We want to add a quadcopter with 18-inch propellers to the catalogue, flown from its live camera picture. The buyers are rescue teams, survey crews and small cargo operators who carry tools and supplies where no road goes. It has to lift 12 kg, strapped on or bolted on, and at full throttle it should still give at least 1.8 times its loaded weight. Count on 5,300 W in a climb. I expect to sell 400 a year. It's a middle-priced product: people will compare prices, but they won't forgive a dropped load.

It must run on the packs our customers own: 12 lithium cells, 44.4 V nominal and 50.4 V full, about 3.5 kg, with an XT90 plug. Their cargo straps are 40 mm wide. Their ground sets use 5.8 GHz for video and 915 MHz for control, and a fault in the video gear must not take control away. Ready to fly it should fit a 1.2 m square, and it should weigh under 4.5 kg without the pack. The pilot should be able to set the camera at least 25 degrees up or down. A broken arm has to be changed in the field with hand keys and no soldering. It flies in dry weather up to 40 °C and lands on grass and gravel.

We've been caught before when a supplier dropped a complete motor from its range, so don't hang the machine on one. We have a normal small-series workshop with machining, sheet work, printing and assembly. Around us are suppliers for mouldings, castings, profiles, composites, circuit boards, windings, springs, heat treatment and coating. Use whatever suits the job.

---

**What 12 kg asks of each rotor**

I allow 4.0 kg for the craft, 3.5 kg for the pack and 12 kg of payload: 19.5 kg, or 191 N. Each rotor carries 48 N in a hover. The brief's factor of 1.8 needs 86 N; I design for 98 N. That full thrust is the load case for arm, clamp and hub.

**Where the rotors stand**

Propellers that only just miss each other would allow a motor diagonal of about 660 mm, but their discs would cover the corners of the frame, where pack and payload need room. I take 810 mm, with the arms at 44° to the cross axis. Neighbouring discs then clear each other by 106 mm and the plates by about 25 mm in plan. Over the discs the craft measures 1,040 x 1,020 mm.

**Tubes, not a flat cross**

A one-piece flat cross is the simplest frame. An arm 30 mm wide and 8 mm thick has a section modulus of 320 mm³ in 240 mm² of material. A 25 mm tube with a 22 mm bore has 612 mm³ in 111 mm², and hides the motor leads. The tube wins.

At the root clamp's mouth the moment is 98 N x 238 mm = 23.3 N m, so the tube sees 38 MPa. Phenolic laminate stands about 100 MPa. It insulates beside live boards, and it saws and drills easily. Carbon tube would be several times stiffer, but it costs more and conducts. The price of phenolic is flex: at 7 GPa the motor rises about 8 mm at full thrust, and the arm rings near 20 Hz. The sockets would take carbon tube of the same size if flight tests demand it.

**Getting the arm's moment into two thin plates**

Two phenolic plates, 39 mm apart, carry a milled aluminium clamp at each corner. The bottom plate is 3 mm thick; the top plate, which takes the arms' push and carries the pack, is 6 mm. The arm's moment becomes a pull in one plate and a push in the other: 98 N x 271 mm / 43.5 mm = 610 N. Two 4 mm dowels take it into the bottom plate at 610 / (2 x 4 x 3) = 25 MPa. Screws in clearance holes alone could creep. One M6 screw holds each corner of the top plate, and two washers under its head keep its tip 2 mm clear of the tube. The camera brackets' screws are sunk 3 mm into the top plate, so one length fits both plates.

Two pinch screws close each tube socket, and an M4 cross bolt stops the tube from turning or pulling out. A printed guide inside the tube keeps the leads off that bolt.

**Straps, threads and landing**

Four slots of 45 x 9 mm pass the straps fore and aft through both plates. A bolted load uses an M5 thread under each clamp and puts its weight straight into the clamps. Rubber pads 6 mm thick carry the craft on the ground. The lowest hard parts of the frame, the screw heads under the bottom plate, stay just over 4 mm up.

**Four blades on a slow motor**

Two blades of the same chord would need 1.41 times the speed for the same thrust: 10,600 rpm instead of 7,500. The tips would then run at 254 m/s instead of 179, and each blade would pull twice as hard on its root. So I use four blades and a 200 rpm/V winding, which turns at 8,900 rpm unloaded on 44.4 V.

I estimate 2.7 N m at 98 N and 1.3 N m in the loaded hover, both to be tested. The winding gives 60 / (2π x 200) = 0.048 N m per ampere, so these take 57 A and 27 A. The motor is rated at 1.5 N m, with 3 N m at its peak.

A complete bought motor is less work but is what the brief warns against. I buy a wound 62 x 18 mm stator, magnets and 6900 bearings, and machine the parts around them. The bearings sit 18.5 mm apart. In fast flight the propeller's tilting moment, estimated at 3.6 N m, loads each with about 195 N. Thrust runs from cap to shaft head, down the shaft, and through the retainer into the lower bearing. The cap and base are open, so air passes the coils.

**Holding the blades**

A blade weighs about 20 g with its mass centre 95 mm out. At 7,500 rpm (785 rad/s) it pulls 0.020 x 0.095 x 785² = 1.2 kN. A screw held on one side only would bend, so a 7075 hub below and a hub plate above share it. The screw clamps a steel bush, and the blade can swing on the bush against a wave washer. Four M3 screws, reached between the plate's lobes, release the whole propeller.

**Boards between the straps**

The speed controller fills the middle, with two tongues for its capacitors between the strap slots. Its 24 transistors face a finned heat sink, cooled by the air that flows fore and aft between the plates. The flight controller stands above on soft grommets. The regulator has separate fuses and converters for video (24 V) and control (5 V), so a video fault should leave control running.

A 5,300 W climb draws 5,300 / 44.4 = 119 A through a plug rated at 90 A. The controller therefore allows 120 A for one minute and 230 A for two seconds.

No lead crosses a strap slot. Motor leads run inside the tubes to keyed plugs, and looms pass between the slots or round their ends. The camera tilts 30° each way between two printed brackets, its lens level with the plates' noses.

**How each family is made**

- Plates and deck are routed from sheet: no tooling, and any outline.
- Clamps, mounts and hubs are milled. Motor caps and bases are turned first, so that their fits run true.
- Blades are injection-moulded in PA6-GF30. At 6,400 a year, two moulds make sense. They ask for draft on the eye, blunt edges and a flat where the gate is cut.
- Guides, brackets and the antenna holder are printed in PA12. Their shapes are awkward and the loads small.
- The heat sink is a sawn length of profile.

**Assembly and field repair**

Motors are built first, then arms with their leads. Clamps, boards, camera and tail go on the bottom plate, and the arms slide in. Motor directions and link-loss behaviour are checked without propellers. The top plate and then the propellers go on last.

To change an arm, unplug the motor, undo one cross bolt and two pinch screws with 3 and 2.5 mm keys, and draw it out. The plug follows through the clamp. The screws need fresh thread lock.

**Check against the brief**

- 12 kg bolted on: not met yet. The frame is strong enough by the static sums; fatigue and creep of the phenolic tubes and plates at 40 °C still need an endurance test. A load under the belly needs legs, as told under grass and gravel. Each thread carries only 59 N at full thrust, but the arms then squeeze the top plate with 610 N at each corner, or 850 N fore and aft. As a plain strip with hinged ends, a 3 mm plate would buckle at about 530 N. At 6 mm it is eight times as stiff and buckles at 4,240 N, five times the load.
- 12 kg strapped on: not met yet, again for want of legs. As a plain strip over its 181 mm screw span, a 3 mm top plate would sag about 15 mm under 305 N, and the deck is 4.4 mm below. At 6 mm it sags 15 / 8 = 1.9 mm. Both ways of carrying also need a proof load before full use.
- Thrust: 4 x 98 / 191 = 2.05 times weight on the estimate, or 2.0 at 4.5 kg, for two seconds at a time; to be tested.
- 5,300 W climb: allowed for one minute at a time, above the plug's 90 A rating, but only while the pack holds 5,300 / 120 = 44.2 V. At 43 V it needs 123 A, so the one-minute limit must rise to 124 A. Each motor then gives about 1.3 x (119 / 80)^(2/3) = 1.7 N m, above its rated 1.5; the heat in plug and windings is to be tested. A heat sensor on the plug makes the speed controller cut the current to 90 A; the test has to show that it does so in time. At 20 kg a hover takes about 83 A at 44.4 V, so below 83 x 44.4 / 90 = 41 V the cut would make the craft sink. The flight controller therefore warns the pilot to land at 43 V; whether that leaves enough time is to be tested too.
- 40 mm straps: met, the slots are 45 mm long.
- 12-cell pack: met. Its 50.4 V when full would be just over the rating of a 50 V winding, so the stator has a 60 V one.
- XT90 plug: met only for packs whose half is the anti-spark type; a plain one would spark as the controller's capacitors charge. The speed controller needs a main switch that first fills them through a resistor; its heat and reliability have to be worked out.
- 5.8 GHz and 915 MHz links: fitted; range to be tested.
- Control kept after a video fault: to be tested. Each side has its own fuse and converter behind a shared 5 A fuse, and the speed controller's spare 5 V backs up the control side.
- 1.2 m square: met, 1,040 x 1,020 mm.
- Under 4.5 kg: about 3.95 kg of parts and 0.2 kg of cables by estimate, over the 4.0 kg I allowed at first; to be weighed. That leaves 0.35 kg for legs and main switch together.
- Camera tilt: met, 30° each way.
- Arm change without soldering: met, provided that legs and cradle leave free the cross bolts' heads, 8 mm from the M5 threads.
- No single-source motor: met for the complete motor; the wound stator still needs a second supplier.
- 40 °C: to be tested.
- Grass and gravel: not met. The bottom plate stands only 6 mm up and the battery plug hangs at ground level, so stones can strike both. A load under the belly needs legs. They fit the M5 threads, so a bolted load's cradle has to include them. Every craft needs a set, whose length and hold in the clamps have to be worked out.
- Price: not costed.

Other weak spots:

- Rated torque gives only about 1.14 times the hover thrust, so a full load means gentle flying.
- A loaded hover takes about 80 A, which empties a 600 Wh pack in about ten minutes. The warning at 43 V, or 3.58 V a cell, comes with charge still in the pack, so the flight is shorter than that; how much shorter is to be tested.
- The motors are unsealed, so rain is out.
- Pulling the battery plug is the only hard stop. Reaching it means a hand between turning propellers, so the main switch must also open on its own radio channel.

**What to do next**

The model that follows has neither the legs nor the main switch, and both hold up its release.

1. Draw the legs, and proof-load them and the top plate.
2. Build the switch into the speed controller, raise its one-minute limit to 124 A, and test the heat sensor on the plug.
3. Order the winding.

design.py (build123d, millimetres) builds the pieces and their assembly, and ends with product, the parts list, where each made piece names the folder of its shop programs. Its other words: bodies: what moves as one, the first standing still; joins: how the copies of a body hold; joints: a tree, each at 0 in the pose drawn; holds_by: the pair that keeps a setting, or hand, or load; stops: copies that meet at the end of a range; cables: drawn only; order: each copy with the way it comes from, and how far; show: about six seconds of the product at work; in_place: wound, tied or threaded where it sits; carries: the load of its use; yearly: how many are made in a year; spec: the ratings, loads, sizes and flows of such a product; drives: what moves each axis; tools: tool points with their payload; balances: it walks, flies, swims or balances. Part 1 of 2:

FILE: design.py
"""18-inch FPV heavy-lift quadcopter. The nose points to -y, the antenna to +y."""
from functools import cache
from math import atan, cos, degrees, hypot, pi, radians, sin, tan

from build123d import *


# ---- Layout
DIAGONAL, ARM_ANGLE, PROP_D = 810, 44, 457
MOTOR_R = DIAGONAL / 2
CW, CCW = -1, 1
# name, heading of the arm, sense of rotation from above, angle of the first blade
ARMS = [("front left", -ARM_ANGLE, CW, 0), ("front right", 180 + ARM_ANGLE, CCW, 0),
        ("rear right", 180 - ARM_ANGLE, CW, 4), ("rear left", ARM_ANGLE, CCW, -10)]
FRAME_H, PLATE_T, ROOF_T = 48, 3, 6  # the top plate is thicker: it takes the arms' push and carries the pack
UNDERSIDE_Z = 6
FLOOR_Z = UNDERSIDE_Z + PLATE_T
ROOF_Z = UNDERSIDE_Z + FRAME_H - ROOF_T
TUBE_Z = FLOOR_Z + 17.5
CLEAR = {2: 2.4, 3: 3.4, 4: 4.5, 5: 5.2}
PITCH = {2: 0.4, 3: 0.5, 4: 0.7, 5: 0.8, 6: 1}
LEAD_IN = 0.4

PLATE_END, WAIST_X, WAIST_Y, WAIST_R = 140, 93, 50, 150
NOTCH_W, NOTCH_DEPTH, NOSE_W = 19, 10, 76
BAY_X, BAY_Y, BAY_R = 62, 110.5, 28
EAR_R, EAR_W, EAR_CORNER = 151.5, 31, 3
CORNER_SCREW_R, CORNER_HOLE = 130, 6.2
STRAP_X, STRAP_Y, STRAP_L, STRAP_W = 49, 44, 45, 9
SLANT_X, SLANT_Y, SLANT_L, SLANT_W, SLANT_ANGLE = 53.5, 73.5, 32, 11, -56
PORT_Y, PORT_L, PORT_W, PORT_R = 81, 28, 9, 3
ACCESSORY_SQUARE, ACCESSORY_D = 28, 7
BRIDGE_W, WINDOW_W, WINDOW_L, WINDOW_R = 19, 22.5, 55, 4
SIDE_SLOT_X, SIDE_SLOT_W, SIDE_SLOT_R = 68, 14, 5
TIE_X, TIE_PITCH, TIE_D, TIE_GROOVE_W, TIE_GROOVE_DEPTH = 84.5, 36, 6.5, 5, 1
BOLT_ACCESS_D, DOWEL_HOLE = 8, 4.05  # in the bottom plate
BRACKET_SEAT_D = 5  # in the top plate; it sinks the screw heads, so that one length fits both plates
PAD_L, PAD_T, PAD_R = 46, 1.5, 1
BELLY_PAD_W, BELLY_PAD_L, BELLY_PAD_R, BELLY_PAD_X, BELLY_PAD_Y = 10, 50, 3, 79, 60
DECK_W, DECK_L, DECK_T, DECK_R, DECK_NOTCH_D = 66, 58, 2, 6, 10

# ---- Arms
TUBE_D, TUBE_BORE, TUBE_PLAY = 25, 22, 0.04
SLEEVE_D, ROOT_MOUTH_R, MOUNT_REACH = 30, 167, 68
ROOT_GRIP, MOUNT_GRIP, LEAD_BORE = 41, 38, 23  # the phase plug passes this bore when an arm is drawn out
ROOT_BOLT, MOUNT_BOLT, BOLT_HOLE = 29, 29.5, 4.2  # cross bolts, from the sleeve's mouth
GUIDE_D, GUIDE_L, GUIDE_WALL, GUIDE_SLEEVE_D, GUIDE_BORE = 21.8, 8, 1, 7, 4.6
LUG_W, LUG_DEPTH, LUG_FILLET, PINCH_Z, PINCH_SEAT_D = 12, 21.5, 3.2, -17.8, 6
PINCH_FROM_MOUTH = (4, 11.2)
SLIT_W, SLIT_SAW_D, SLIT_SAW_Z, SLIT_RUN = 1.5, 32, -27.5, 12
CLAMP_L, CLAMP_SLEEVE_L = 44, 15
CLAMP_RIB_W, CLAMP_FILLET = 12, 6.5
FOOT_FROM_MOUTH, FOOT_Y, FOOT_THREAD = (25, 40.5), 11, 6
DOWEL_FROM_MOUTH, DOWEL_D, DOWEL_L, DOWEL_DRILL, DOWEL_PRESS = 33, 4, 8, 3.8, 0.02  # ISO 2338 m6, in an undersize reamed hole
POD_D, POD_NECK_W, POD_NECK_END, POD_FILLET = 76, 32, 44, 6.5
POD_TOP, POD_DECK_T, POD_WALL, POD_SKIRT_Z, POD_BLOCK_Z, POD_BLOCK_END = 19, 4, 1.6, 7, -16, 28
POD_POCKET_R, POD_VENT_R, POD_VENT_W, POD_VENT_ARC, POD_BLOCK_CHAMFER = 4.2, 27.5, 13, 48, 9.5
POD_NOTCH_W, POD_NOTCH_END, POD_NOTCH_R = 13, 17.6, 2.6  # under the motor's cooling ducts
LEAD_X, POD_LEAD_W, POD_LEAD_L = -24, 8, 18  # where the phase leads drop through the mount; their contacts pass the grommet
TUBE_START = ROOT_MOUTH_R - ROOT_GRIP
TUBE_L = MOTOR_R - MOUNT_REACH + MOUNT_GRIP - TUBE_START

# ---- Motor 6218, 200 rpm/V, 24 slots and 28 poles. Heights count from the mounting face.
BELL_D, CAP_WINDOWS, CAP_WINDOW_R, CAP_SPOKE_W, CAP_WINDOW_FILLET = 70, 8, (17.5, 29.5), 4.5, 2.2
STATOR_D, STATOR_H, STATOR_BORE, STATOR_Z, SLOTS = 62, 18, 38, 8.5, 24
YOKE_R, TOOTH_W, TOOTH_TIP_T, SLOT_MOUTH, COIL_END = 21.5, 2.6, 1.2, 1.8, 3
KEY_D, KEY_R, KEY_PLAY = 4, 19.8, 0.2  # a nose in the stator's bore sets its leads over their slot
POLES, AIR_GAP, MAGNET_ARC, GLUE = 28, 0.4, 10, 0.04
COMB_H, COMB_GAP = 2, 5.9  # teeth on the cap's skirt space the magnets
RING_BORE, RING_Z, RING_H, RING_PRESS = 66.8, 9, 21, 0.06
BEARING_BORE, BEARING_D, BEARING_W, INNER_RING_D, OUTER_RING_BORE = 10, 22, 6, 13.8, 14.4  # 6900 ZZ
SEAT_PRESS = 0.01  # M7 in aluminium
BASE_D, BASE_PILOT_D, BASE_PILOT_H, BASE_WAIST_D = 40, 25, 1.5, 20
MOTOR_PCD, MOTOR_THREAD = 32, 7.5  # four M4
BASE_DUCT_R, BASE_DUCT_D = 15.25, 4.5
BASE_DUCT_ANGLES = [quarter + side * 14 for quarter in range(0, 360, 90) for side in (-1, 1)]
LOWER_BEARING_Z, SHIM_D, SHIM_T, RETAINER_D, RETAINER_BORE = 2, 13, 0.5, 13.5, 4.3
STATOR_TOP = STATOR_Z + STATOR_H
CAP_Z, RING_TOP = STATOR_TOP + SHIM_T, RING_Z + RING_H
COMB_Z = CAP_Z - COMB_H
CAP_TOP, CAP_RIM_TOP, CAP_WEB_Z, CAP_HUB_Z = 34.5, 33.2, 31, 28
CAP_HUB_D, CAP_BOSS_D, CAP_FACE_D, CAP_SKIRT_BORE, CAP_RECESS_D = 29, 13.5, 31, 63.6, 13.5
SHAFT_HEAD_D, SHAFT_HEAD_Z, SHAFT_PRESS, SHAFT_RELIEF_D, SHAFT_RELIEF_W = 13, 33, 0.05, 9.4, 1
PILOT_D, PILOT_L, PILOT_PLAY, SHAFT_THREAD, SHAFT_BORE, SHAFT_BORE_Z = 8, 7, 0.03, 8.5, 6, 15
MOTOR_Z = TUBE_Z + POD_TOP

# ---- Propeller 18 x 6, four blades. Hub heights count from the top of the bell.
PROP_PITCH, BLADE_R, LOBE_D, EYE_D = 152.4, 20.5, 19, 22
HUB_PCD, HUB_BOSS_D, HUB_BOSS_H, HUB_T, HUB_POST_D, HUB_FILLET = 23, 30, 7, 3, 10, 3.2
CLOVER_T, CLOVER_WEB_T, CLOVER_CENTRE_D, CLOVER_ARM_W, CLOVER_FILLET = 2.5, 1.5, 14, 8, 2.2
EYE_T, EYE_BORE, WASHER_D, WASHER_T, BUSH_PLAY, BUSH_CHAMFER = 6, 8, 18, 0.5, 0.2, 0.2
WAVE_D, WAVE_BORE, WAVE_T, WAVE_ROOM = 16, 8.4, 0.5, 0.7  # DIN 137 M8, drawn flat; it gives the blade's friction with the screw tight on the bush
GATE_FLAT = 0.25  # where the gate is cut off
BLADE_GAP = EYE_T + 2 * WASHER_T + WAVE_ROOM
HUB_TOP = HUB_BOSS_H + HUB_T
# radius, trailing edge, leading edge, thickness, edge land, share of the pitch angle, share of the thickness above the chord (over 1, the underside is hollow)
BLADE_ROWS = [(26, -9, 9, 5.4, 3, 0, 0.5), (32, -10.4, 10.4, 5.4, 2.6, 0, 0.5), (40, -10.5, 11.5, 5.2, 1.6, 0.25, 0.55),
              (47, -11.5, 13, 4.9, 1.2, 0.55, 0.65), (57, -14.5, 15.3, 4.5, 1, 0.85, 0.85), (67, -17.2, 17, 4.1, 0.9, 1, 1.05),
              (77, -17.2, 17, 3.8, 0.9, 1, 1.2), (116, -15.4, 15.4, 2.9, 0.85, 1, 1.5), (156, -13.1, 13.4, 2.4, 0.85, 1, 1.65),
              (195, -11, 11.4, 2, 0.85, 1, 1.7), (205, -10.6, 10.4, 1.9, 0.85, 1, 1.65), (215, -10.6, 7.5, 1.7, 0.85, 1, 1.5),
              (223, -11.2, 1, 1.5, 0.85, 1, 1.1), (228.2, -11.7, -9, 1.1, 0.85, 1, 0.5)]
# The pointed rib on the root: radius, half the width of its crest, height of the crest
RIB_ROWS, RIB_FLANK = [(29.5, 6, 2.9), (35, 5, 3.7), (43, 2.6, 3.9), (53, 0.3, 2.6)], 2.5

# ---- Electronics stack
ESC_W, ESC_L, ESC_T, ESC_R, ESC_SPACER_H = 111, 77, 2, 3, 5
ESC_TONGUE_W, ESC_TONGUE_END = 51, 66.5  # two tongues between the strap slots carry the capacitor bank
ESC_SCREW_X, ESC_SCREW_Y, TONGUE_SCREW_Y, ESC_PLUG_X = 27, 10, 61.5, 53.5
STACK_SQUARE, BOARD_HOLE = 30.5, 3.2  # the standard flight-controller pattern
FET_PITCH, FET_Y, FET_SIZE = 9.2, 24, (8, 8, 1.6)
BRIDGE_X, FET_OFFSET = [n * FET_PITCH for n in (1, 3, 5)], FET_PITCH / 2
PHASE_X, PHASE_Y, PHASE_HOLE, PHASE_LEAD_D = (14, 27.5, 41), 33.5, 2.3, 3.5
BULLET_X, BULLET_Y, BULLET_RISE, BULLET_PCD = 80.5, 43, 9, 9  # the phase sockets lie outside the strap slots
SHELL_D, SHELL_FOOT_W, SHELL_L, SHELL_NOSE_L, SHELL_PLUG_L, PLUG_GRIP = 16, 10, 15, 7, 8, 0.05
BATTERY_PAD_X, BATTERY_PAD_Y, BATTERY_HOLE, XT90_PITCH = 7, 53, 4.2, 11
SINK_W, SINK_L, SINK_H, SINK_BASE_T, SINK_FIN_T, SINK_RIB_W, SINK_RIB_H, GAP_PAD_T = 109, 57, 10.5, 1.6, 1, 6, 4.5, 0.9
BOARD_PAD_W = 8  # a second gap pad takes the heat of the board's copper into the sink
SINK_FIN_X = (2, 6, 10, 21, 34, 38, 42, 46, 50, 54)  # and their mirror images
FC_SIZE, FC_T, FC_R, FC_HOLE, GROMMET_D, GROMMET_H, STACK_SPACER_H, DECK_SPACER_H = 40, 1.6, 3, 4, 6, 7.6, 7, 4
STACK_SPACER_FLATS, STACK_SPACER_STUD, STACK_SPACER_THREAD = 5.5, 4, 5
REG_X, REG_W, REG_L, REG_T, REG_R, REG_SCREWS, REG_SPACER_H, REG_LOOM_AT = 75, 34, 54, 1.6, 3, (26, 46), 6, (-3, -22.5)
VIDEO_PINS, VIDEO_PITCH, VIDEO_PIN_X, VIDEO_HOLE = 7, 2.5, 14, 1  # JST XH
SOCKET_W, SOCKET_H, SOCKET_END, PLUG_W, PLUG_L, BOOT_L = 20, 7, 98.5, 18, 11, 8
PLUG_FLUTE_PITCH, BOOT_GROOVE_PITCH, GROOVE_W, GROOVE_DEPTH = 4.5, 2.6, 1, 0.6
VTX_X, VTX_SIZE, VTX_SQUARE, VTX_LEAD_Y = -72, (30, 58, 17), 20, (-6, -13)
VTX_FINS, VTX_FIN_H, VTX_SLOT_W, VTX_STEP_L, FAN_SIZE, FAN_HUB_D, FAN_BLADES = 7, 8, 3, 8, 25, 11, 7
RECEIVER_AT, RECEIVER_SIZE = (25.5, 6), (12, 22, 4)
ESC_Z = FLOOR_Z + ESC_SPACER_H
ESC_TOP = ESC_Z + ESC_T
SINK_Z = ESC_TOP + FET_SIZE[2] + GAP_PAD_T
GROMMET_Z = SINK_Z + SINK_RIB_H + STACK_SPACER_H
FC_Z = GROMMET_Z + (GROMMET_H - FC_T) / 2
DECK_Z = GROMMET_Z + GROMMET_H + DECK_SPACER_H
REG_Z = FLOOR_Z + REG_SPACER_H

# ---- Nose and tail
CAMERA_W, CAMERA_L, LENS_D, LENS_L, CAMERA_Y, CAMERA_LOCK, CAMERA_TILT = 19, 15, 14, 11, -122, 5, 30  # micro size
BRACKET_SCREW, TOE_SCREW = (10.5, -120.5), (14.5, -135.5)
BRACKET_T, BRACKET_REACH, BRACKET_FLANGE_X, BRACKET_FLANGE_T, BRACKET_PILOT, TOE_W, TOE_T = 4, (5, 9.5), 7.4, 7, 1.8, 7, 4
DIPOLE_Y, DIPOLE_D, DIPOLE_L, DIPOLE_FOOT_D, DIPOLE_FOOT_L = 137, 5, 110, 7, 12
LEDGE_W, LEDGE_T, LEDGE_SOCKET_DEPTH = 11, 7, 5
HOLDER_Y, HOLDER_POST_X, HOLDER_POST_D, HOLDER_T, HOLDER_BAR_Z, STANDOFF_D, STANDOFF_H = 121, 36, 9, 4, (3, 31), 5, 35
ANTENNA_Z, SMA_HOLE, SMA_THREAD, SMA_FLATS, SMA_FLANGE_T, SMA_BOSS_D = FLOOR_Z + 15, 6.5, 6.35, 8, 2, 13  # SMA bulkhead, 1/4-36
ANTENNA_TIP_Y, ANTENNA_CAP_D, ANTENNA_CAP_L, STALK_D, BOOT_END_Y = 303, 37, 25, 5.5, 161
XT90_X, XT90_Y, XT90_SIZE, BATTERY_LEAD_D, PLUG_SENSOR = 19, 170, (22, 23, 10), 6.5, (4, 5, 2)
TIE_W, TIE_T, TIE_HEAD, LEAD_TIE_Y, TONGUE_W = 2.5, 1, (4.5, 4.5, 3.5), 113, 4
MID_Z = (FLOOR_Z + ROOF_Z) / 2
BATTERY_LEAD_Z = ESC_TOP + BATTERY_LEAD_D / 2
DIPOLE_Z = FLOOR_Z + HOLDER_BAR_Z[1] - LEDGE_SOCKET_DEPTH

UP = (Align.CENTER, Align.CENTER, Align.MIN)
DOWN = (Align.CENTER, Align.CENTER, Align.MAX)


def turn(x, y, angle):
    a = radians(angle)
    return x * cos(a) - y * sin(a), x * sin(a) + y * cos(a)


def four(x, y):
    """A point and its mirror images, in the order of the arms."""
    return [(x, -y), (-x, -y), (-x, y), (x, y)]


def ring_of(radius, count, start=0):
    return [turn(radius, 0, start + 360 * i / count) for i in range(count)]


STACK_HOLES = four(STACK_SQUARE / 2, STACK_SQUARE / 2)
ESC_HOLES, TONGUE_HOLES = four(ESC_SCREW_X, ESC_SCREW_Y), [(0, side * TONGUE_SCREW_Y) for side in (-1, 1)]
REG_HOLES = four(REG_SCREWS[0] / 2, REG_SCREWS[1] / 2)
VTX_HOLES = four(VTX_SQUARE / 2, VTX_SQUARE / 2)
MOTOR_HOLES, HUB_HOLES, BLADE_HOLES = ring_of(MOTOR_PCD / 2, 4, 45), ring_of(HUB_PCD / 2, 4, 45), ring_of(BLADE_R, 4)
CORNER_HOLES = [turn(CORNER_SCREW_R, 0, arm[1]) for arm in ARMS]
ACCESSORY_HOLES = [(x, y + side * PORT_Y) for side in (-1, 1) for x, y in four(ACCESSORY_SQUARE / 2, ACCESSORY_SQUARE / 2)]
TIE_HOLES = four(TIE_X, TIE_PITCH / 2)
CLAMP_FEET = [(-x, side * FOOT_Y) for x in FOOT_FROM_MOUTH for side in (-1, 1)]
FOOT_HOLES = [turn(ROOT_MOUTH_R + x, y, arm[1]) for arm in ARMS for x, y in CLAMP_FEET]
CLAMP_DOWELS = [(-DOWEL_FROM_MOUTH, side * FOOT_Y) for side in (-1, 1)]
DOWEL_HOLES = [turn(ROOT_MOUTH_R + x, y, arm[1]) for arm in ARMS for x, y in CLAMP_DOWELS]
STANDOFF_HOLES = [(side * HOLDER_POST_X, HOLDER_Y) for side in (-1, 1)]
BRACKET_HOLES = [(side * x, y) for x, y in (BRACKET_SCREW, TOE_SCREW) for side in (-1, 1)]
BOTTOM_M3_HOLES = [*FOOT_HOLES, *ESC_HOLES, *TONGUE_HOLES, *STANDOFF_HOLES, *((REG_X + x, y) for x, y in REG_HOLES), *((VTX_X + x, y) for x, y in VTX_HOLES)]
FETS = [(x, y) for bridge in BRIDGE_X for side in (-1, 1) for x, y in four(bridge + side * FET_OFFSET, FET_Y)]
PHASE_PADS = [pad for x in PHASE_X for pad in four(x, PHASE_Y)]
BATTERY_PADS = [(side * BATTERY_PAD_X, BATTERY_PAD_Y) for side in (-1, 1)]
FEED_PADS, FEED_ENDS, FEED_HOLE = [(46.5, 36.2), (50, 36.2)], [(-3.5, 24), (-7, 24)], 1.2  # the regulator's supply pair
VIDEO_PIN_Y = [(i - (VIDEO_PINS - 1) / 2) * VIDEO_PITCH for i in range(VIDEO_PINS)]


# ======== Sketches that several pieces or the programs share
def half_section(points):
    """Half the section of a round piece, from (radius, height) points."""
    with BuildSketch(Plane.XZ) as sketch:
        with BuildLine():
            Polyline(*points, close=True)
        make_face()
    return sketch.sketch


def near(sketch, points):
    """The corners of a sketch that lie nearest to the points."""
    return [sketch.vertices().sort_by_distance((x, y, 0))[0] for x, y in points]


def inside_corners(sketch):
    """The corners at which a sketch's outline turns inward."""
    face = sketch.faces()[0]
    around = lambda v: sum(face.is_inside((v.X + x, v.Y + y, 0)) for x, y in ring_of(0.2, 24, 4))
    return [v for v in face.outer_wire().vertices() if around(v) > 13]


def tapped_hole(size, depth, at):
    """A blind thread in the face at a plane: plain at the major diameter, then the tapping drill and its point."""
    core = (size - PITCH[size]) / 2
    end = depth + 2 * PITCH[size]
    with BuildPart(mode=Mode.PRIVATE) as hole:
        revolve(half_section([(0, 0), (size / 2, 0), (size / 2, -depth), (core, -depth), (core, -end), (0, -end - core * tan(radians(20)))]), Axis.Z)
    return at * hole.part


@cache
def plate_outline():
    ear = [turn(EAR_R, side * EAR_W / 2, ARM_ANGLE) for side in (1, -1)]
    quarter = [((NOTCH_W / 2, PLATE_END), EAR_CORNER), ((NOSE_W / 2, PLATE_END), 2 * EAR_CORNER), ((BAY_X, BAY_Y), BAY_R),
               (ear[0], EAR_CORNER), (ear[1], EAR_CORNER), ((WAIST_X, WAIST_Y), WAIST_R)]
    half = [((0, PLATE_END - NOTCH_DEPTH), EAR_CORNER), *quarter, *(((x, -y), r) for (x, y), r in reversed(quarter))]
    corners = half + [((-x, -y), r) for (x, y), r in half]
    with BuildSketch() as sketch:
        Polygon(*(point for point, _ in reversed(corners)), align=None)
        for radius in sorted({r for _, r in corners}):
            fillet(near(sketch, [point for point, r in corners if r == radius]), radius)
    return sketch.sketch


@cache
def plate_slots():
    """The openings that both plates have, so that straps and ties pass straight through."""
    with BuildSketch() as sketch:
        with Locations(*four(STRAP_X, STRAP_Y)):
            SlotOverall(STRAP_L, STRAP_W)
        for x, y in four(SLANT_X, SLANT_Y):
            with Locations((x, y)):
                SlotOverall(SLANT_L, SLANT_W, rotation=SLANT_ANGLE if x * y > 0 else -SLANT_ANGLE)
        with Locations((0, PORT_Y), (0, -PORT_Y)):
            RectangleRounded(PORT_L, PORT_W, PORT_R)
    return sketch.sketch


@cache
def top_windows():
    with BuildSketch() as sketch:
        with GridLocations(BRIDGE_W + WINDOW_W, 0, 2, 1):
            RectangleRounded(WINDOW_W, WINDOW_L, WINDOW_R)
        with GridLocations(2 * SIDE_SLOT_X, 0, 2, 1):
            RectangleRounded(SIDE_SLOT_W, WINDOW_L, SIDE_SLOT_R)
    return sketch.sketch


@cache
def tie_grooves():
    with BuildSketch() as sketch:
        with GridLocations(2 * TIE_X, 0, 2, 1):
            SlotCenterToCenter(TIE_PITCH, TIE_GROOVE_W, rotation=90)
    return sketch.sketch


@cache
def bolt_access():
    """Under each clamp, a slot lays bare the cross bolt's head and the payload thread."""
    inner, outer = CORNER_SCREW_R, ROOT_MOUTH_R - ROOT_BOLT
    with BuildSketch() as sketch:
        for _, heading, _, _ in ARMS:
            with Locations(turn((inner + outer) / 2, 0, heading)):
                SlotCenterToCenter(outer - inner, BOLT_ACCESS_D, rotation=heading)
    return sketch.sketch


@cache
def deck_outline():
    with BuildSketch() as sketch:
        RectangleRounded(DECK_W, DECK_L, DECK_R)
        with GridLocations(0, DECK_L, 1, 2):
            Circle(DECK_NOTCH_D / 2, mode=Mode.SUBTRACT)
    return sketch.sketch


def arc_slots(radius, width, arc, angles):
    """Kidney slots on a circle; arc is the angle between the centres of their ends."""
    with BuildSketch() as sketch:
        for angle in angles:
            with BuildLine(mode=Mode.PRIVATE) as path:
                CenterArc((0, 0), radius, angle - arc / 2, arc)
            SlotArc(path.wire(), width)
    return sketch.sketch


@cache
def sleeve_section():
    """The slit sleeve round a tube's end, with the pinch lug underneath."""
    with BuildSketch() as sketch:
        Circle(SLEEVE_D / 2)
        Rectangle(LUG_W, LUG_DEPTH, align=(Align.CENTER, Align.MAX))
        fillet(inside_corners(sketch), LUG_FILLET)
    return sketch.sketch


@cache
def clamp_section():
    """The root clamp between the plates: a flat foot, the ring, and a rib for the corner screw."""
    with BuildSketch() as sketch:
        Circle(SLEEVE_D / 2)
        Rectangle(SLEEVE_D, TUBE_Z - FLOOR_Z, align=(Align.CENTER, Align.MAX))
        Rectangle(CLAMP_RIB_W, ROOF_Z - TUBE_Z, align=(Align.CENTER, Align.MIN))
        fillet(inside_corners(sketch), CLAMP_FILLET)
    return sketch.sketch


def tube_socket(grip, through, mouth):
    """What a sleeve loses for the tube: bore, lead-in and lead passage, the slit, and the pinch holes. The mouth faces along z of the plane, whose y is up."""
    r, back = TUBE_D / 2, SLIT_SAW_D / 2
    with BuildPart(mode=Mode.PRIVATE) as room:
        revolve(half_section([(0, 0), (r + LEAD_IN, 0), (r, -LEAD_IN), (r, -grip), (LEAD_BORE / 2, -grip), (LEAD_BORE / 2, -through), (0, -through)]), Axis.Z)
        with BuildSketch(Plane.YZ):
            with Locations((SLIT_SAW_Z, (back - SLIT_RUN) / 2)):
                SlotCenterToCenter(back + SLIT_RUN, SLIT_SAW_D, rotation=90)
        extrude(amount=SLIT_W / 2, both=True)
        for radius, start, length in ((3 / 2, 0, -SLEEVE_D / 2), (CLEAR[3] / 2, 0, LUG_W / 2), (PINCH_SEAT_D / 2, LUG_W / 2, SLEEVE_D / 2)):
            with BuildSketch(Plane.YZ.offset(start)):
                with Locations(*((PINCH_Z, -x) for x in PINCH_FROM_MOUTH)):
                    Circle(radius)
            extrude(amount=length)
    return mouth * room.part


@cache
def pod_outline():
    with BuildSketch() as sketch:
        Circle(POD_D / 2)
        Rectangle(POD_NECK_END, POD_NECK_W, align=(Align.MAX, Align.CENTER))
        fillet(inside_corners(sketch), POD_FILLET)
    return sketch.sketch


@cache
def pod_pocket():
    with BuildSketch() as sketch:
        Circle(POD_D / 2 - POD_WALL)
        with Locations((-POD_BLOCK_END, 0)):
            Rectangle(POD_D, POD_D, align=(Align.MAX, Align.CENTER), mode=Mode.SUBTRACT)
        fillet(near(sketch, [(-POD_D, side * POD_D) for side in (-1, 1)]), POD_POCKET_R)
    return sketch.sketch


@cache
def pod_openings():
    with BuildSketch() as sketch:
        add(arc_slots(POD_VENT_R, POD_VENT_W, POD_VENT_ARC, (-90, 0, 90)))
        with Locations((LEAD_X, 0)):
            SlotOverall(POD_LEAD_L, POD_LEAD_W, rotation=90)
    return sketch.sketch


@cache
def pod_notches():
    with BuildSketch() as sketch:
        for angle in (0, 90):
            RectangleRounded(2 * POD_NOTCH_END, POD_NOTCH_W, POD_NOTCH_R, rotation=angle)
    return sketch.sketch


@cache
def cap_window():
    inner, outer = CAP_WINDOW_R
    with BuildSketch() as sketch:
        Polygon((0, 0), turn(BELL_D, 0, -180 / CAP_WINDOWS), turn(BELL_D, 0, 180 / CAP_WINDOWS), align=None)
        Circle(outer, mode=Mode.INTERSECT)
        Circle(inner, mode=Mode.SUBTRACT)
        for side in (-1, 1):
            Rectangle(2 * BELL_D, CAP_SPOKE_W, rotation=side * 180 / CAP_WINDOWS, mode=Mode.SUBTRACT)
        fillet(sketch.vertices(), CAP_WINDOW_FILLET)
    return sketch.sketch


@cache
def clover(centre_d, radius):
    """Four lobes on a cross, one for each blade."""
    with BuildSketch() as sketch:
        Circle(centre_d / 2)
        for angle in (0, 90):
            Rectangle(2 * BLADE_R, CLOVER_ARM_W, rotation=angle)
        with PolarLocations(BLADE_R, 4):
            Circle(LOBE_D / 2)
        fillet(inside_corners(sketch), radius)
    return sketch.sketch


# ======== Frame
def make_top_plate():
    with BuildPart() as part:
        extrude(plate_outline(), ROOF_T)
        extrude(plate_slots(), ROOF_T, mode=Mode.SUBTRACT)
        extrude(top_windows(), ROOF_T, mode=Mode.SUBTRACT)
        extrude(Plane.XY.offset(ROOF_T) * tie_grooves(), -TIE_GROOVE_DEPTH, mode=Mode.SUBTRACT)
        with Locations(*((x, y, ROOF_T) for x, y in BRACKET_HOLES[:2])):
            Cylinder(BRACKET_SEAT_D / 2, ROOF_T - PLATE_T, align=DOWN, mode=Mode.SUBTRACT)
        for holes, d in ((CORNER_HOLES, CORNER_HOLE), (ACCESSORY_HOLES, ACCESSORY_D), (TIE_HOLES, TIE_D), (BRACKET_HOLES[:2], CLEAR[2])):
            with Locations(*holes):
                Hole(d / 2)
    return part.part


def make_bottom_plate():
    with BuildPart() as part:
        extrude(plate_outline(), PLATE_T)
        extrude(plate_slots(), PLATE_T, mode=Mode.SUBTRACT)
        extrude(bolt_access(), PLATE_T, mode=Mode.SUBTRACT)
        for holes, d in ((BOTTOM_M3_HOLES, CLEAR[3]), (DOWEL_HOLES, DOWEL_HOLE), (BRACKET_HOLES, CLEAR[2])):
            with Locations(*holes):
                Hole(d / 2)
    return part.part


def make_deck():
    with BuildPart() as part:
        extrude(deck_outline(), DECK_T)
        with Locations(*STACK_HOLES):
            Hole(CLEAR[3] / 2)
    return part.part


def make_battery_pad():
    with BuildPart() as part:
        with BuildSketch():
            RectangleRounded(BRIDGE_W, PAD_L, PAD_R)
        extrude(amount=PAD_T)
    return part.part


def make_belly_pad():
    with BuildPart() as part:
        with BuildSketch():
            RectangleRounded(BELLY_PAD_W, BELLY_PAD_L, BELLY_PAD_R)
        extrude(amount=UNDERSIDE_Z)
    return part.part


TUBE_HOLES = (ROOT_GRIP - ROOT_BOLT, TUBE_L - MOUNT_GRIP + MOUNT_BOLT)


def make_arm_tube():
    with BuildPart() as part:
        with BuildSketch(Plane.YZ):
            Circle((TUBE_D - TUBE_PLAY) / 2)
            Circle((TUBE_BORE - TUBE_PLAY) / 2, mode=Mode.SUBTRACT)
        extrude(amount=TUBE_L)
        with Locations(*((x, 0) for x in TUBE_HOLES)):
            Hole(BOLT_HOLE / 2)
    return part.part


def make_lead_guide():
    """It is bonded into the tube on a pin through the cross holes. The cross bolt runs in its sleeve, and the leads pass on either side."""
    with BuildPart() as part:
        Cylinder(GUIDE_SLEEVE_D / 2, GUIDE_D)
        Cylinder(GUIDE_D / 2, GUIDE_L, rotation=(0, 90, 0), mode=Mode.INTERSECT)
        with BuildSketch(Plane.YZ):
            Circle(GUIDE_D / 2)
            Circle(GUIDE_D / 2 - GUIDE_WALL, mode=Mode.SUBTRACT)
        extrude(amount=GUIDE_L / 2, both=True)
        Cylinder(GUIDE_BORE / 2, 2 * GUIDE_D, mode=Mode.SUBTRACT)
    return part.part


DOWEL_DEPTH, DOWEL_BORE = DOWEL_L - PLATE_T, DOWEL_D - DOWEL_PRESS
DOWEL_SEAT = [(0, 0), (DOWEL_BORE / 2 + LEAD_IN, 0), (DOWEL_BORE / 2, LEAD_IN), (DOWEL_BORE / 2, DOWEL_DEPTH), (DOWEL_DRILL / 2, DOWEL_DEPTH), (DOWEL_DRILL / 2, DOWEL_DEPTH + 1),
              (0, DOWEL_DEPTH + 1 + DOWEL_DRILL / 2 * tan(radians(20)))]


def make_root_clamp():
    """The origin is the middle of the sleeve's mouth, and the arm leaves along +x. Two dowels in the foot take the arm's moment into the bottom plate."""
    foot, rib = FLOOR_Z - TUBE_Z, ROOF_Z - TUBE_Z
    with BuildPart() as dowel_seat:
        revolve(half_section(DOWEL_SEAT), Axis.Z)
    with BuildPart() as part:
        extrude(Plane.YZ * sleeve_section(), -CLAMP_SLEEVE_L)
        extrude(Plane.YZ.offset(-CLAMP_SLEEVE_L) * clamp_section(), CLAMP_SLEEVE_L - CLAMP_L)
        add(tube_socket(ROOT_GRIP, CLAMP_L, Plane.YZ), mode=Mode.SUBTRACT)
        with Locations((CORNER_SCREW_R - ROOT_MOUTH_R, 0, 0)):
            Cylinder(6 / 2, rib, align=UP, mode=Mode.SUBTRACT)
            Cylinder(5 / 2, -foot, align=DOWN, mode=Mode.SUBTRACT)  # M5 for a payload cradle or a leg
        with Locations(*((x, y, foot) for x, y in CLAMP_DOWELS)):
            add(dowel_seat.part, mode=Mode.SUBTRACT)
        with Locations((-ROOT_BOLT, 0, 0)):
            Cylinder(4 / 2, rib, align=UP, mode=Mode.SUBTRACT)
            Cylinder(BOLT_HOLE / 2, -foot, align=DOWN, mode=Mode.SUBTRACT)
        for x, y in CLAMP_FEET:
            add(tapped_hole(3, FOOT_THREAD, Plane((x, y, foot), z_dir=(0, 0, -1))), mode=Mode.SUBTRACT)
    return part.part


def make_motor_mount():
    """The origin is where the motor's axis meets the tube's, and the tube comes from -x."""
    mouth = Plane((-MOUNT_REACH, 0, 0), x_dir=(0, -1, 0), z_dir=(-1, 0, 0))
    with BuildPart() as part:
        extrude(Plane.XY.offset(POD_TOP) * pod_outline(), POD_BLOCK_Z - POD_TOP)
        extrude(Plane.XY.offset(POD_BLOCK_Z) * pod_pocket(), POD_TOP - POD_DECK_T - POD_BLOCK_Z, mode=Mode.SUBTRACT)
        with BuildSketch(Plane.XY.offset(POD_BLOCK_Z)):
            Rectangle(2 * POD_NECK_END, 2 * POD_D)
            with Locations((-POD_BLOCK_END, 0)):
                Rectangle(POD_D, POD_NECK_W, align=(Align.MAX, Align.CENTER), mode=Mode.SUBTRACT)
        extrude(amount=POD_SKIRT_Z - POD_BLOCK_Z, mode=Mode.SUBTRACT)
        chamfer(part.edges().filter_by(Axis.X).group_by(Axis.Z)[0], POD_BLOCK_CHAMFER)
        extrude(mouth * sleeve_section(), POD_NECK_END - MOUNT_REACH)
        add(tube_socket(MOUNT_GRIP, MOUNT_REACH - POD_BLOCK_END, mouth), mode=Mode.SUBTRACT)
        extrude(Plane.XY.offset(POD_TOP) * pod_openings(), -POD_DECK_T, mode=Mode.SUBTRACT)
        with Locations((0, 0, POD_TOP)):
            CounterSinkHole(BASE_PILOT_D / 2, BASE_PILOT_D / 2 + LEAD_IN, counter_sink_angle=90)
        extrude(Plane.XY.offset(POD_TOP) * pod_notches(), -POD_DECK_T, mode=Mode.SUBTRACT)
        with Locations(*MOTOR_HOLES):
            Hole(CLEAR[4] / 2)
        with Locations((MOUNT_BOLT - MOUNT_REACH, 0, 0)):
            Cylinder(4 / 2, POD_TOP, align=UP, mode=Mode.SUBTRACT)
            Cylinder(BOLT_HOLE / 2, -POD_BLOCK_Z, align=DOWN, mode=Mode.SUBTRACT)
    return part.part


def make_lead_grommet():
    """It lines the slot for the phase leads; its lip lies under the mount's deck."""
    with BuildPart() as part:
        for length, height in ((POD_LEAD_L, POD_DECK_T), (POD_LEAD_L + 3, -1)):
            with BuildSketch():
                SlotOverall(length, POD_LEAD_W, rotation=90)
                SlotOverall(POD_LEAD_L - 2, POD_LEAD_W - 2, rotation=90, mode=Mode.SUBTRACT)
            extrude(amount=height)
    return part.part


# ======== Motor. Each profile is a list of (radius, height); most rise from the lower end.
C = LEAD_IN
SEAT_R, BARREL_R, SPIGOT_R = (BEARING_D - SEAT_PRESS) / 2, (STATOR_BORE - GLUE) / 2, (BASE_PILOT_D - 0.05) / 2
BASE_FOOT = [(SPIGOT_R - C, -BASE_PILOT_H), (SPIGOT_R, C - BASE_PILOT_H), (SPIGOT_R, 0), (BASE_D / 2 - C, 0), (BASE_D / 2, C)]
BASE_BARREL = [(BASE_D / 2, STATOR_Z), (BARREL_R, STATOR_Z), (BARREL_R, STATOR_TOP - C), (BARREL_R - C, STATOR_TOP)]
BASE_LOWER_SEAT = [(SEAT_R + C, -BASE_PILOT_H), (SEAT_R, C - BASE_PILOT_H), (SEAT_R, LOWER_BEARING_Z + BEARING_W), (BASE_WAIST_D / 2, LOWER_BEARING_Z + BEARING_W)]
BASE_UPPER_SEAT = [(BASE_WAIST_D / 2, STATOR_TOP - BEARING_W), (SEAT_R, STATOR_TOP - BEARING_W), (SEAT_R, STATOR_TOP - C), (SEAT_R + C, STATOR_TOP)]


def make_motor_base():
    with BuildPart() as part:
        revolve(half_section(BASE_FOOT + BASE_BARREL + (BASE_LOWER_SEAT + BASE_UPPER_SEAT)[::-1]), Axis.Z)
        with Locations((-KEY_R, 0, STATOR_Z)):
            Cylinder(KEY_D / 2, STATOR_H, align=UP, mode=Mode.SUBTRACT)
        with Locations(*(turn(BASE_DUCT_R, 0, angle) for angle in BASE_DUCT_ANGLES)):
            Hole(BASE_DUCT_D / 2)
        for x, y in MOTOR_HOLES:
            add(tapped_hole(4, MOTOR_THREAD, Plane((x, y, 0), z_dir=(0, 0, -1))), mode=Mode.SUBTRACT)
    return part.part


SKIRT_R = (RING_BORE + RING_PRESS) / 2
CAP_SKIRT = [(SKIRT_R - C / 2, COMB_Z), (SKIRT_R - C / 2, CAP_Z), (SKIRT_R, CAP_Z + C), (SKIRT_R, RING_TOP), (BELL_D / 2, RING_TOP)]
CAP_CROWN = [(BELL_D / 2, CAP_RIM_TOP - 1), (BELL_D / 2 - 1, CAP_RIM_TOP), (CAP_WINDOW_R[1] + 1, CAP_RIM_TOP), (CAP_FACE_D / 2, CAP_TOP)]
CAP_BORE = [(BEARING_BORE / 2, CAP_Z), (BEARING_BORE / 2, SHAFT_HEAD_Z - C), (BEARING_BORE / 2 + C, SHAFT_HEAD_Z), (CAP_RECESS_D / 2, SHAFT_HEAD_Z), (CAP_RECESS_D / 2, CAP_TOP)]
CAP_HOLLOW = [(CAP_BOSS_D / 2, CAP_Z), (CAP_BOSS_D / 2, CAP_HUB_Z), (CAP_HUB_D / 2, CAP_HUB_Z), (CAP_HUB_D / 2, CAP_WEB_Z), (CAP_SKIRT_BORE / 2, CAP_WEB_Z), (CAP_SKIRT_BORE / 2, COMB_Z)]


def make_bell_cap():
    with BuildPart() as part:
        revolve(half_section(CAP_HOLLOW + CAP_SKIRT + CAP_CROWN + CAP_BORE[::-1]), Axis.Z)
        with BuildSketch(Plane.XY.offset(CAP_WEB_Z)):
            with PolarLocations(0, CAP_WINDOWS):
                add(cap_window())
        extrude(amount=CAP_TOP - CAP_WEB_Z, mode=Mode.SUBTRACT)
        with BuildSketch(Plane.XY.offset(COMB_Z)):
            with PolarLocations(CAP_SKIRT_BORE / 2, POLES, MAGNET_ARC / 2):
                Rectangle(COMB_GAP, COMB_GAP)
        extrude(amount=COMB_H, mode=Mode.SUBTRACT)
        with Locations(*HUB_HOLES):
            Hole(3 / 2)
    return part.part


RING_OUTSIDE = [(BELL_D / 2 - C, RING_Z), (BELL_D / 2, RING_Z + C), (BELL_D / 2, RING_TOP)]
RING_INSIDE = [(RING_BORE / 2, RING_Z), (RING_BORE / 2, RING_TOP - C), (RING_BORE / 2 + C, RING_TOP)]


def make_flux_ring():
    with BuildPart() as part:
        revolve(half_section(RING_OUTSIDE + RING_INSIDE[::-1]), Axis.Z)
    return part.part


JOURNAL_R, PRESS_R, PILOT_R = BEARING_BORE / 2, (BEARING_BORE + SHAFT_PRESS) / 2, (PILOT_D - PILOT_PLAY) / 2
SHAFT_TOP, SHAFT_HEAD_TOP, SHAFT_RELIEF_Z = CAP_TOP + PILOT_L, CAP_TOP - 0.2, SHAFT_HEAD_Z - SHAFT_RELIEF_W
SHAFT_STEM = [(JOURNAL_R - C, LOWER_BEARING_Z), (JOURNAL_R, LOWER_BEARING_Z + C), (JOURNAL_R, CAP_Z), (PRESS_R, CAP_Z + C), (PRESS_R, SHAFT_RELIEF_Z)]
SHAFT_RELIEF = [(SHAFT_RELIEF_D / 2, SHAFT_RELIEF_Z), (SHAFT_RELIEF_D / 2, SHAFT_HEAD_Z), (SHAFT_HEAD_D / 2, SHAFT_HEAD_Z)]
SHAFT_PILOT = [(SHAFT_HEAD_D / 2, SHAFT_HEAD_TOP), (PILOT_R, SHAFT_HEAD_TOP), (PILOT_R, SHAFT_TOP - C), (PILOT_R - C, SHAFT_TOP)]
SHAFT_HOLLOW = [(SHAFT_BORE / 2, SHAFT_TOP), (SHAFT_BORE / 2, SHAFT_BORE_Z), (0, SHAFT_BORE_Z - SHAFT_BORE / 2 * tan(radians(20)))]


def make_shaft():
    with BuildPart() as part:
        revolve(half_section([(0, LOWER_BEARING_Z), *SHAFT_STEM, *SHAFT_RELIEF, *SHAFT_PILOT, *SHAFT_HOLLOW]), Axis.Z)
        add(tapped_hole(4, SHAFT_THREAD, Plane((0, 0, LOWER_BEARING_Z), z_dir=(0, 0, -1))), mode=Mode.SUBTRACT)
    return part.part


def make_retainer():
    with BuildPart() as part:
        Cylinder(RETAINER_D / 2, LOWER_BEARING_Z, align=UP)
        Hole(RETAINER_BORE / 2)
    return part.part


def make_stator_core():
    with BuildPart() as part:
        with BuildSketch(Plane.XY.offset(STATOR_Z)):
            Circle(STATOR_D / 2)
            Circle(STATOR_D / 2 - TOOTH_TIP_T, mode=Mode.SUBTRACT)
            with PolarLocations(STATOR_D / 2, SLOTS, 180 / SLOTS):
                Rectangle(4 * TOOTH_TIP_T, SLOT_MOUTH, mode=Mode.SUBTRACT)
            with PolarLocations(STATOR_D / 2 - TOOTH_TIP_T / 2, SLOTS):
                Rectangle(STATOR_D / 2 - YOKE_R, TOOTH_W, align=(Align.MAX, Align.CENTER))
            Circle(YOKE_R)
            Circle(STATOR_BORE / 2, mode=Mode.SUBTRACT)
            with Locations((-KEY_R, 0)):
                Circle((KEY_D - KEY_PLAY) / 2)
        extrude(amount=STATOR_H)
    return part.part


def make_winding():
    """24 coils, and under them the ring of links that joins them in three phases."""
    inner, outer = YOKE_R + 0.3, STATOR_D / 2 - TOOTH_TIP_T - 0.4
    with BuildPart() as coil:
        for r, end in ((inner, COIL_END - 0.6), (outer, COIL_END)):
            with BuildSketch(Plane((r, 0, STATOR_Z + STATOR_H / 2), x_dir=(0, 1, 0), z_dir=(1, 0, 0))):
                RectangleRounded(2 * r * tan(pi / SLOTS) - 0.7, STATOR_H + 2 * end, end - 0.2)
        loft()
        with Locations((0, 0, STATOR_Z)):
            Box(STATOR_D, TOOTH_W, STATOR_H, align=UP, mode=Mode.SUBTRACT)
    with BuildPart() as part:
        with BuildSketch(Plane.XY.offset(STATOR_Z - COIL_END - 0.5)):
            Circle(-LEAD_X + 2)
            Circle(-LEAD_X - 1, mode=Mode.SUBTRACT)
        extrude(amount=2)
        with PolarLocations(0, SLOTS):
            add(coil.part)
    return part.part


def make_magnet():
    """It stops against the cap's skirt, between two of its teeth."""
    face, back = STATOR_D / 2 + AIR_GAP, RING_BORE / 2 - GLUE
    with BuildPart() as part:
        revolve(half_section([(face, CAP_Z - STATOR_H), (back, CAP_Z - STATOR_H), (back, CAP_Z), (face, CAP_Z)]), Axis.Z, MAGNET_ARC)
    return part.part


def make_outer_ring():
    with BuildPart() as part:
        Cylinder(BEARING_D / 2, BEARING_W, align=UP)
        chamfer(part.edges().filter_by(GeomType.CIRCLE), 0.3)
        Hole(OUTER_RING_BORE / 2)
    return part.part


def make_ring(outside, bore, height):
    """A washer, shim, spacer or inner bearing ring, standing on z = 0."""
    with BuildPart() as part:
        Cylinder(outside / 2, height, align=UP)
        Hole(bore / 2)
    return part.part


# ======== Propeller
def make_hub():
    """The centre screw holds the hub plate to the post; only the four hub screws hold the propeller to the bell."""
    with BuildPart() as part:
        Cylinder(HUB_BOSS_D / 2, HUB_BOSS_H, align=UP)
        extrude(Plane.XY.offset(HUB_BOSS_H) * clover(HUB_BOSS_D, HUB_FILLET), HUB_T)
        Cylinder(HUB_POST_D / 2, HUB_TOP + BLADE_GAP, align=UP)
        revolve(half_section([(0, 0), (PILOT_D / 2 + C, 0), (PILOT_D / 2, C), (PILOT_D / 2, PILOT_L + 1), (0, PILOT_L + 1)]), Axis.Z, mode=Mode.SUBTRACT)
        Hole(3 / 2)
        with Locations(*HUB_HOLES):
            Hole(CLEAR[3] / 2)
        with Locations(*BLADE_HOLES):
            Hole(CLEAR[5] / 2)
    return part.part


def make_hub_plate():
    with BuildPart() as part:
        extrude(clover(CLOVER_CENTRE_D, CLOVER_FILLET), CLOVER_WEB_T)
        with PolarLocations(BLADE_R, 4):
            Cylinder(LOBE_D / 2, CLOVER_T, align=UP)
            Hole(CLEAR[5] / 2)
        Hole(CLEAR[3] / 2)
    return part.part


def make_blade_bush():
    with BuildPart() as part:
        Cylinder((EYE_BORE - BUSH_PLAY) / 2, BLADE_GAP, align=UP)
        chamfer(part.edges().filter_by(GeomType.CIRCLE).sort_by(Axis.Z)[-1], BUSH_CHAMFER)
        Hole(CLEAR[5] / 2)
    return part.part


def blade_stations(count=40):
    """The blade's rows at even steps, on curves that pass through the given ones and never overshoot them."""
    rows = BLADE_ROWS
    steps = [hypot(b[0] - a[0], 2 * (b[2] - a[2])) for a, b in zip(rows, rows[1:])]
    rates = [[(v - u) / h for u, v in zip(a, b)] for a, b, h in zip(rows, rows[1:], steps)]
    slopes = [rates[0], *([2 * p * q / (p + q) if p * q > 0 else 0 for p, q in zip(a, b)] for a, b in zip(rates, rates[1:])), rates[-1]]
    for i in range(count):
        s, k = i * sum(steps) / (count - 1), 0
        while k < len(steps) - 1 and s > steps[k]:
            s, k = s - steps[k], k + 1
        t, h = s / steps[k], steps[k]
        yield [(1 + 2 * t) * (1 - t) ** 2 * a + t * (1 - t) ** 2 * h * p + t * t * (3 - 2 * t) * b + t * t * (t - 1) * h * q
               for a, b, p, q in zip(rows[k], rows[k + 1], slopes[k], slopes[k + 1])]


def chord_slope(station):
    return tan(station[5] * atan(PROP_PITCH / (2 * pi * station[0])))


def aerofoil(station):
    """One section of the anticlockwise blade: two Bezier curves between the lands at its edges."""
    r, tail, nose, thickness, land, _, above = station
    slope = chord_slope(station)
    shape = [(0, 0), (0.03, 0.95), (0.35, 1.45), (0.72, 0.8), (1, 0)]  # along the chord from the nose; height
    sides = [[(y := nose + (tail - nose) * s, y * slope + way * (land / 2 + share * (thickness - land) * h)) for s, h in shape]
             for way, share in ((1, above), (-1, 1 - above))]
    with BuildSketch(Plane.YZ.offset(r - BLADE_R)) as sketch:
        with BuildLine():
            Bezier(*sides[0])
            Line(sides[0][-1], sides[1][-1])
            Bezier(*reversed(sides[1]))
            Line(sides[1][0], sides[0][0])
        make_face()
    return sketch.sketch


@cache
def make_blade_ccw():
    """The origin is the middle of the root eye."""
    r, h, draft = EYE_D / 2, EYE_T / 2, 0.15
    with BuildPart() as part:
        loft([aerofoil(station) for station in blade_stations()])
        for radius, crest, height in RIB_ROWS:
            with BuildSketch(Plane.YZ.offset(radius - BLADE_R)):
                Polygon((crest + RIB_FLANK, 0), (crest, height), (-crest, height), (-crest - RIB_FLANK, 0), align=None)
        loft()
        revolve(half_section([(0, -h), (r - 1, -h), (r - draft, 0.8 - h), (r, 0), (r - draft, h - 0.8), (r - 1, h), (0, h)]), Axis.Z)
        Hole(EYE_BORE / 2, EYE_T)
        with Locations((GATE_FLAT - r, 0, 0)):
            Box(r, EYE_D, EYE_T, align=(Align.MAX, Align.CENTER, Align.CENTER), mode=Mode.SUBTRACT)
    return part.part


def make_blade_cw():
    with BuildPart() as part:
        add(make_blade_ccw())
        mirror(about=Plane.XZ, mode=Mode.REPLACE)
    return part.part


# ======== Boards and their fittings
def make_speed_controller():
    with BuildPart() as part:
        with BuildSketch() as sketch:
            Rectangle(ESC_W, ESC_L)
            Rectangle(ESC_TONGUE_W, 2 * ESC_TONGUE_END)
            fillet(inside_corners(sketch), 1)
            fillet(near(sketch, four(ESC_W / 2, ESC_L / 2) + four(ESC_TONGUE_W / 2, ESC_TONGUE_END)), ESC_R)
        extrude(amount=ESC_T)
        for holes, d in ((ESC_HOLES + TONGUE_HOLES, BOARD_HOLE), (PHASE_PADS, PHASE_HOLE), (BATTERY_PADS, BATTERY_HOLE), (FEED_PADS, FEED_HOLE)):
            with Locations(*holes):
                Hole(d / 2)
    return part.part


def make_flight_controller():
    with BuildPart() as part:
        with BuildSketch():
            RectangleRounded(FC_SIZE, FC_SIZE, FC_R)
        extrude(amount=FC_T)
        with Locations(*STACK_HOLES):
            Hole(FC_HOLE / 2)
    return part.part

def make_regulator():
    with BuildPart() as part:
        with BuildSketch():
            RectangleRounded(REG_W, REG_L, REG_R)
        extrude(amount=REG_T)
        with Locations(*REG_HOLES):
            Hole(BOARD_HOLE / 2)
        with Locations(*((VIDEO_PIN_X, y) for y in VIDEO_PIN_Y)):
            Hole(VIDEO_HOLE / 2)
        with Locations(*FEED_ENDS):
            Hole(FEED_HOLE / 2)
    return part.part


@cache
def sink_section():
    foot = (Align.CENTER, Align.MIN)
    with BuildSketch() as sketch:
        Rectangle(SINK_W, SINK_BASE_T, align=foot)
        with Locations(*((side * x, 0) for x in SINK_FIN_X for side in (-1, 1))):
            Rectangle(SINK_FIN_T, SINK_H, align=foot)
        with Locations(*((side * x, 0) for x in (STACK_SQUARE / 2, ESC_SCREW_X) for side in (-1, 1))):
            Rectangle(SINK_RIB_W, SINK_RIB_H, align=foot)
    return sketch.sketch


def make_heat_sink():
    """Its fins run fore and aft, with the air that flies through the frame."""
    with BuildPart() as part:
        extrude(Plane.XZ * sink_section(), SINK_L / 2, both=True)
        with Locations(*ESC_HOLES, *STACK_HOLES):
            Hole(3 / 2)
    return part.part


def make_block(size, radius=0.5):
    """A small bought part in a plain case, standing on z = 0."""
    with BuildPart() as part:
        with BuildSketch():
            RectangleRounded(size[0], size[1], radius)
        extrude(amount=size[2])
    return part.part


def make_stack_spacer():
    """Its stud screws into the heat sink. Its blind thread stops the stack screw before the grommet is crushed, and keeps it off the live board below."""
    with BuildPart() as part:
        with BuildSketch():
            RegularPolygon(STACK_SPACER_FLATS / 2, 6, major_radius=False, rotation=30)
        extrude(amount=STACK_SPACER_H)
        Cylinder(3 / 2, STACK_SPACER_STUD, align=DOWN)
        with Locations((0, 0, STACK_SPACER_H)):
            Hole(3 / 2, STACK_SPACER_THREAD)
    return part.part


def make_grommet():
    r, waist, lip = GROMMET_D / 2, FC_HOLE / 2, (GROMMET_H - FC_T) / 2
    with BuildPart() as part:
        revolve(half_section([(1.55, 0), (r, 0), (r, lip), (waist, lip), (waist, lip + FC_T), (r, lip + FC_T), (r, GROMMET_H), (1.55, GROMMET_H)]), Axis.Z)
    return part.part


def make_lead_tie():
    """A cable tie drawn tight round the battery leads. The origin is the middle of the bundle's top."""
    with BuildPart() as part:
        with BuildSketch(Plane.XZ):
            with Locations((0, -BATTERY_LEAD_D / 2)):
                RectangleRounded(XT90_PITCH + BATTERY_LEAD_D + 2 * TIE_T, BATTERY_LEAD_D + 2 * TIE_T, 3 + TIE_T)
                RectangleRounded(XT90_PITCH + BATTERY_LEAD_D, BATTERY_LEAD_D, 3, mode=Mode.SUBTRACT)
        extrude(amount=TIE_W / 2, both=True)
        with Locations((-XT90_PITCH / 2, 0, 0)):
            Box(*TIE_HEAD, align=UP)
    return part.part


def keyed(width, height):
    """The section of an XT90 shell: two corners are cut off, so that it goes in one way only."""
    with BuildSketch() as sketch:
        Rectangle(width, height)
        chamfer(sketch.vertices().group_by(Axis.X)[-1], height / 3.5)
    return sketch.sketch


def plug_nose(d):
    """The section of the phase plug's nose: round, with a flat that lets it in one way only."""
    with BuildSketch(Plane.XZ) as sketch:
        Circle(d / 2)
        with Locations((0, 1.2 - d / 2)):
            Rectangle(d, d, align=(Align.CENTER, Align.MAX), mode=Mode.SUBTRACT)
    return sketch.sketch


def make_phase_socket():
    """The origin is the middle of its mouth, which faces +y. It lies on its flat foot."""
    with BuildPart() as part:
        with BuildSketch(Plane.XZ):
            Circle(SHELL_D / 2)
            Rectangle(SHELL_FOOT_W, BULLET_RISE, align=(Align.CENTER, Align.MAX))
        extrude(amount=SHELL_L)
        extrude(plug_nose(SHELL_D - 2), SHELL_NOSE_L, mode=Mode.SUBTRACT)
    return part.part


def make_phase_plug():
    """The origin is the middle of its shoulder; the leads leave along +y."""
    with BuildPart() as part:
        with BuildSketch(Plane.XZ):
            Circle(SHELL_D / 2)
        extrude(amount=-SHELL_PLUG_L)
        extrude(plug_nose(SHELL_D - 2 + PLUG_GRIP), SHELL_NOSE_L)
    return part.part


SOCKET_L = SOCKET_END - REG_X - VIDEO_PIN_X


def make_video_socket():
    """The origin is the middle pin at the board's top face; the mouth faces +x."""
    with BuildPart() as part:
        with Locations((SOCKET_L, 0, SOCKET_H / 2)):
            Box(SOCKET_L + 2, SOCKET_W, SOCKET_H, align=(Align.MAX, Align.CENTER, Align.CENTER))
            Box(6, PLUG_W, SOCKET_H - 2, align=(Align.MAX, Align.CENTER, Align.CENTER), mode=Mode.SUBTRACT)
        with Locations(*((0, y) for y in VIDEO_PIN_Y)):
            Box(0.64, 0.64, REG_T + 1.5, align=DOWN)
    return part.part


def make_video_plug():
    """The origin is the middle of its shoulder; the looms leave its boot along +x."""
    with BuildPart() as part:
        with BuildSketch(Plane.YZ):
            RectangleRounded(PLUG_W, SOCKET_H + 1, 1)
        extrude(amount=PLUG_L)
        for x, width in ((PLUG_L, PLUG_W - 2), (PLUG_L + BOOT_L, PLUG_W - 5)):
            with BuildSketch(Plane.YZ.offset(x)):
                RectangleRounded(width, SOCKET_H, 2)
        loft()
        Box(6, PLUG_W, SOCKET_H - 2 + PLUG_GRIP, align=(Align.MAX, Align.CENTER, Align.CENTER))
        with Locations((PLUG_L, 0, (SOCKET_H + 1) / 2)):
            with GridLocations(0, PLUG_FLUTE_PITCH, 1, 3):
                Box(PLUG_L / 2, GROOVE_W, 2 * GROOVE_DEPTH, align=(Align.MAX, Align.CENTER, Align.CENTER), mode=Mode.SUBTRACT)
        with Locations(*((PLUG_L + BOOT_L / 2, 0, side * SOCKET_H / 2) for side in (-1, 1))):
            with GridLocations(BOOT_GROOVE_PITCH, 0, 2, 1):
                Box(GROOVE_W, PLUG_W, 2 * GROOVE_DEPTH, mode=Mode.SUBTRACT)
    return part.part


def make_transmitter():
    """Its fan draws air through the top plate's slot and blows it along the fins. The signal socket is in the step at the rear."""
    width, length, height = VTX_SIZE
    with BuildPart() as part:
        with BuildSketch():
            RectangleRounded(width, length, 2)
        extrude(amount=height)
        with BuildSketch(Plane.XY.offset(height)):
            with GridLocations(width / VTX_FINS, 0, VTX_FINS - 1, 1):
                Rectangle(VTX_SLOT_W, length)
            with Locations((0, length / 2)):
                Rectangle(width, 2 * VTX_STEP_L)
        extrude(amount=-VTX_FIN_H, mode=Mode.SUBTRACT)
        with BuildSketch(Plane.XY.offset(height)):
            RectangleRounded(FAN_SIZE, FAN_SIZE, 2)
        extrude(amount=-VTX_FIN_H / 2)
        with Locations((0, 0, height)):
            Cylinder(FAN_SIZE / 2 - 1, VTX_FIN_H, align=DOWN, mode=Mode.SUBTRACT)
            Cylinder(FAN_HUB_D / 2, VTX_FIN_H, align=DOWN)
        with Locations((0, 0, height - VTX_FIN_H / 4)):
            with PolarLocations(FAN_HUB_D / 2 + 2, FAN_BLADES):
                Box(7, 4.5, 0.6, rotation=(35, 0, 0))
        with Locations(*VTX_HOLES):
            Cylinder(3 / 2, 6, align=UP, mode=Mode.SUBTRACT)
    return part.part


# ======== Nose and tail
def make_camera():
    """The origin is the middle of the tilt axis; it looks along -y."""
    with BuildPart() as part:
        Box(CAMERA_W, CAMERA_L, CAMERA_W)
        fillet(part.edges().filter_by(Axis.Y), 2)
        with BuildSketch(Plane.XZ.offset(CAMERA_L / 2)):
            Circle(LENS_D / 2)
        extrude(amount=LENS_L)
        with BuildSketch(Plane.XZ.offset(CAMERA_L / 2 + LENS_L)):
            Circle(LENS_D / 2 - 2)
        extrude(amount=-0.6, mode=Mode.SUBTRACT)
        for side in (-1, 1):
            with BuildSketch(Plane.YZ.offset(side * CAMERA_W / 2)):
                with Locations((0, 0), (CAMERA_LOCK, 0)):
                    Circle(2 / 2)
            extrude(amount=-side * 5, mode=Mode.SUBTRACT)
    return part.part
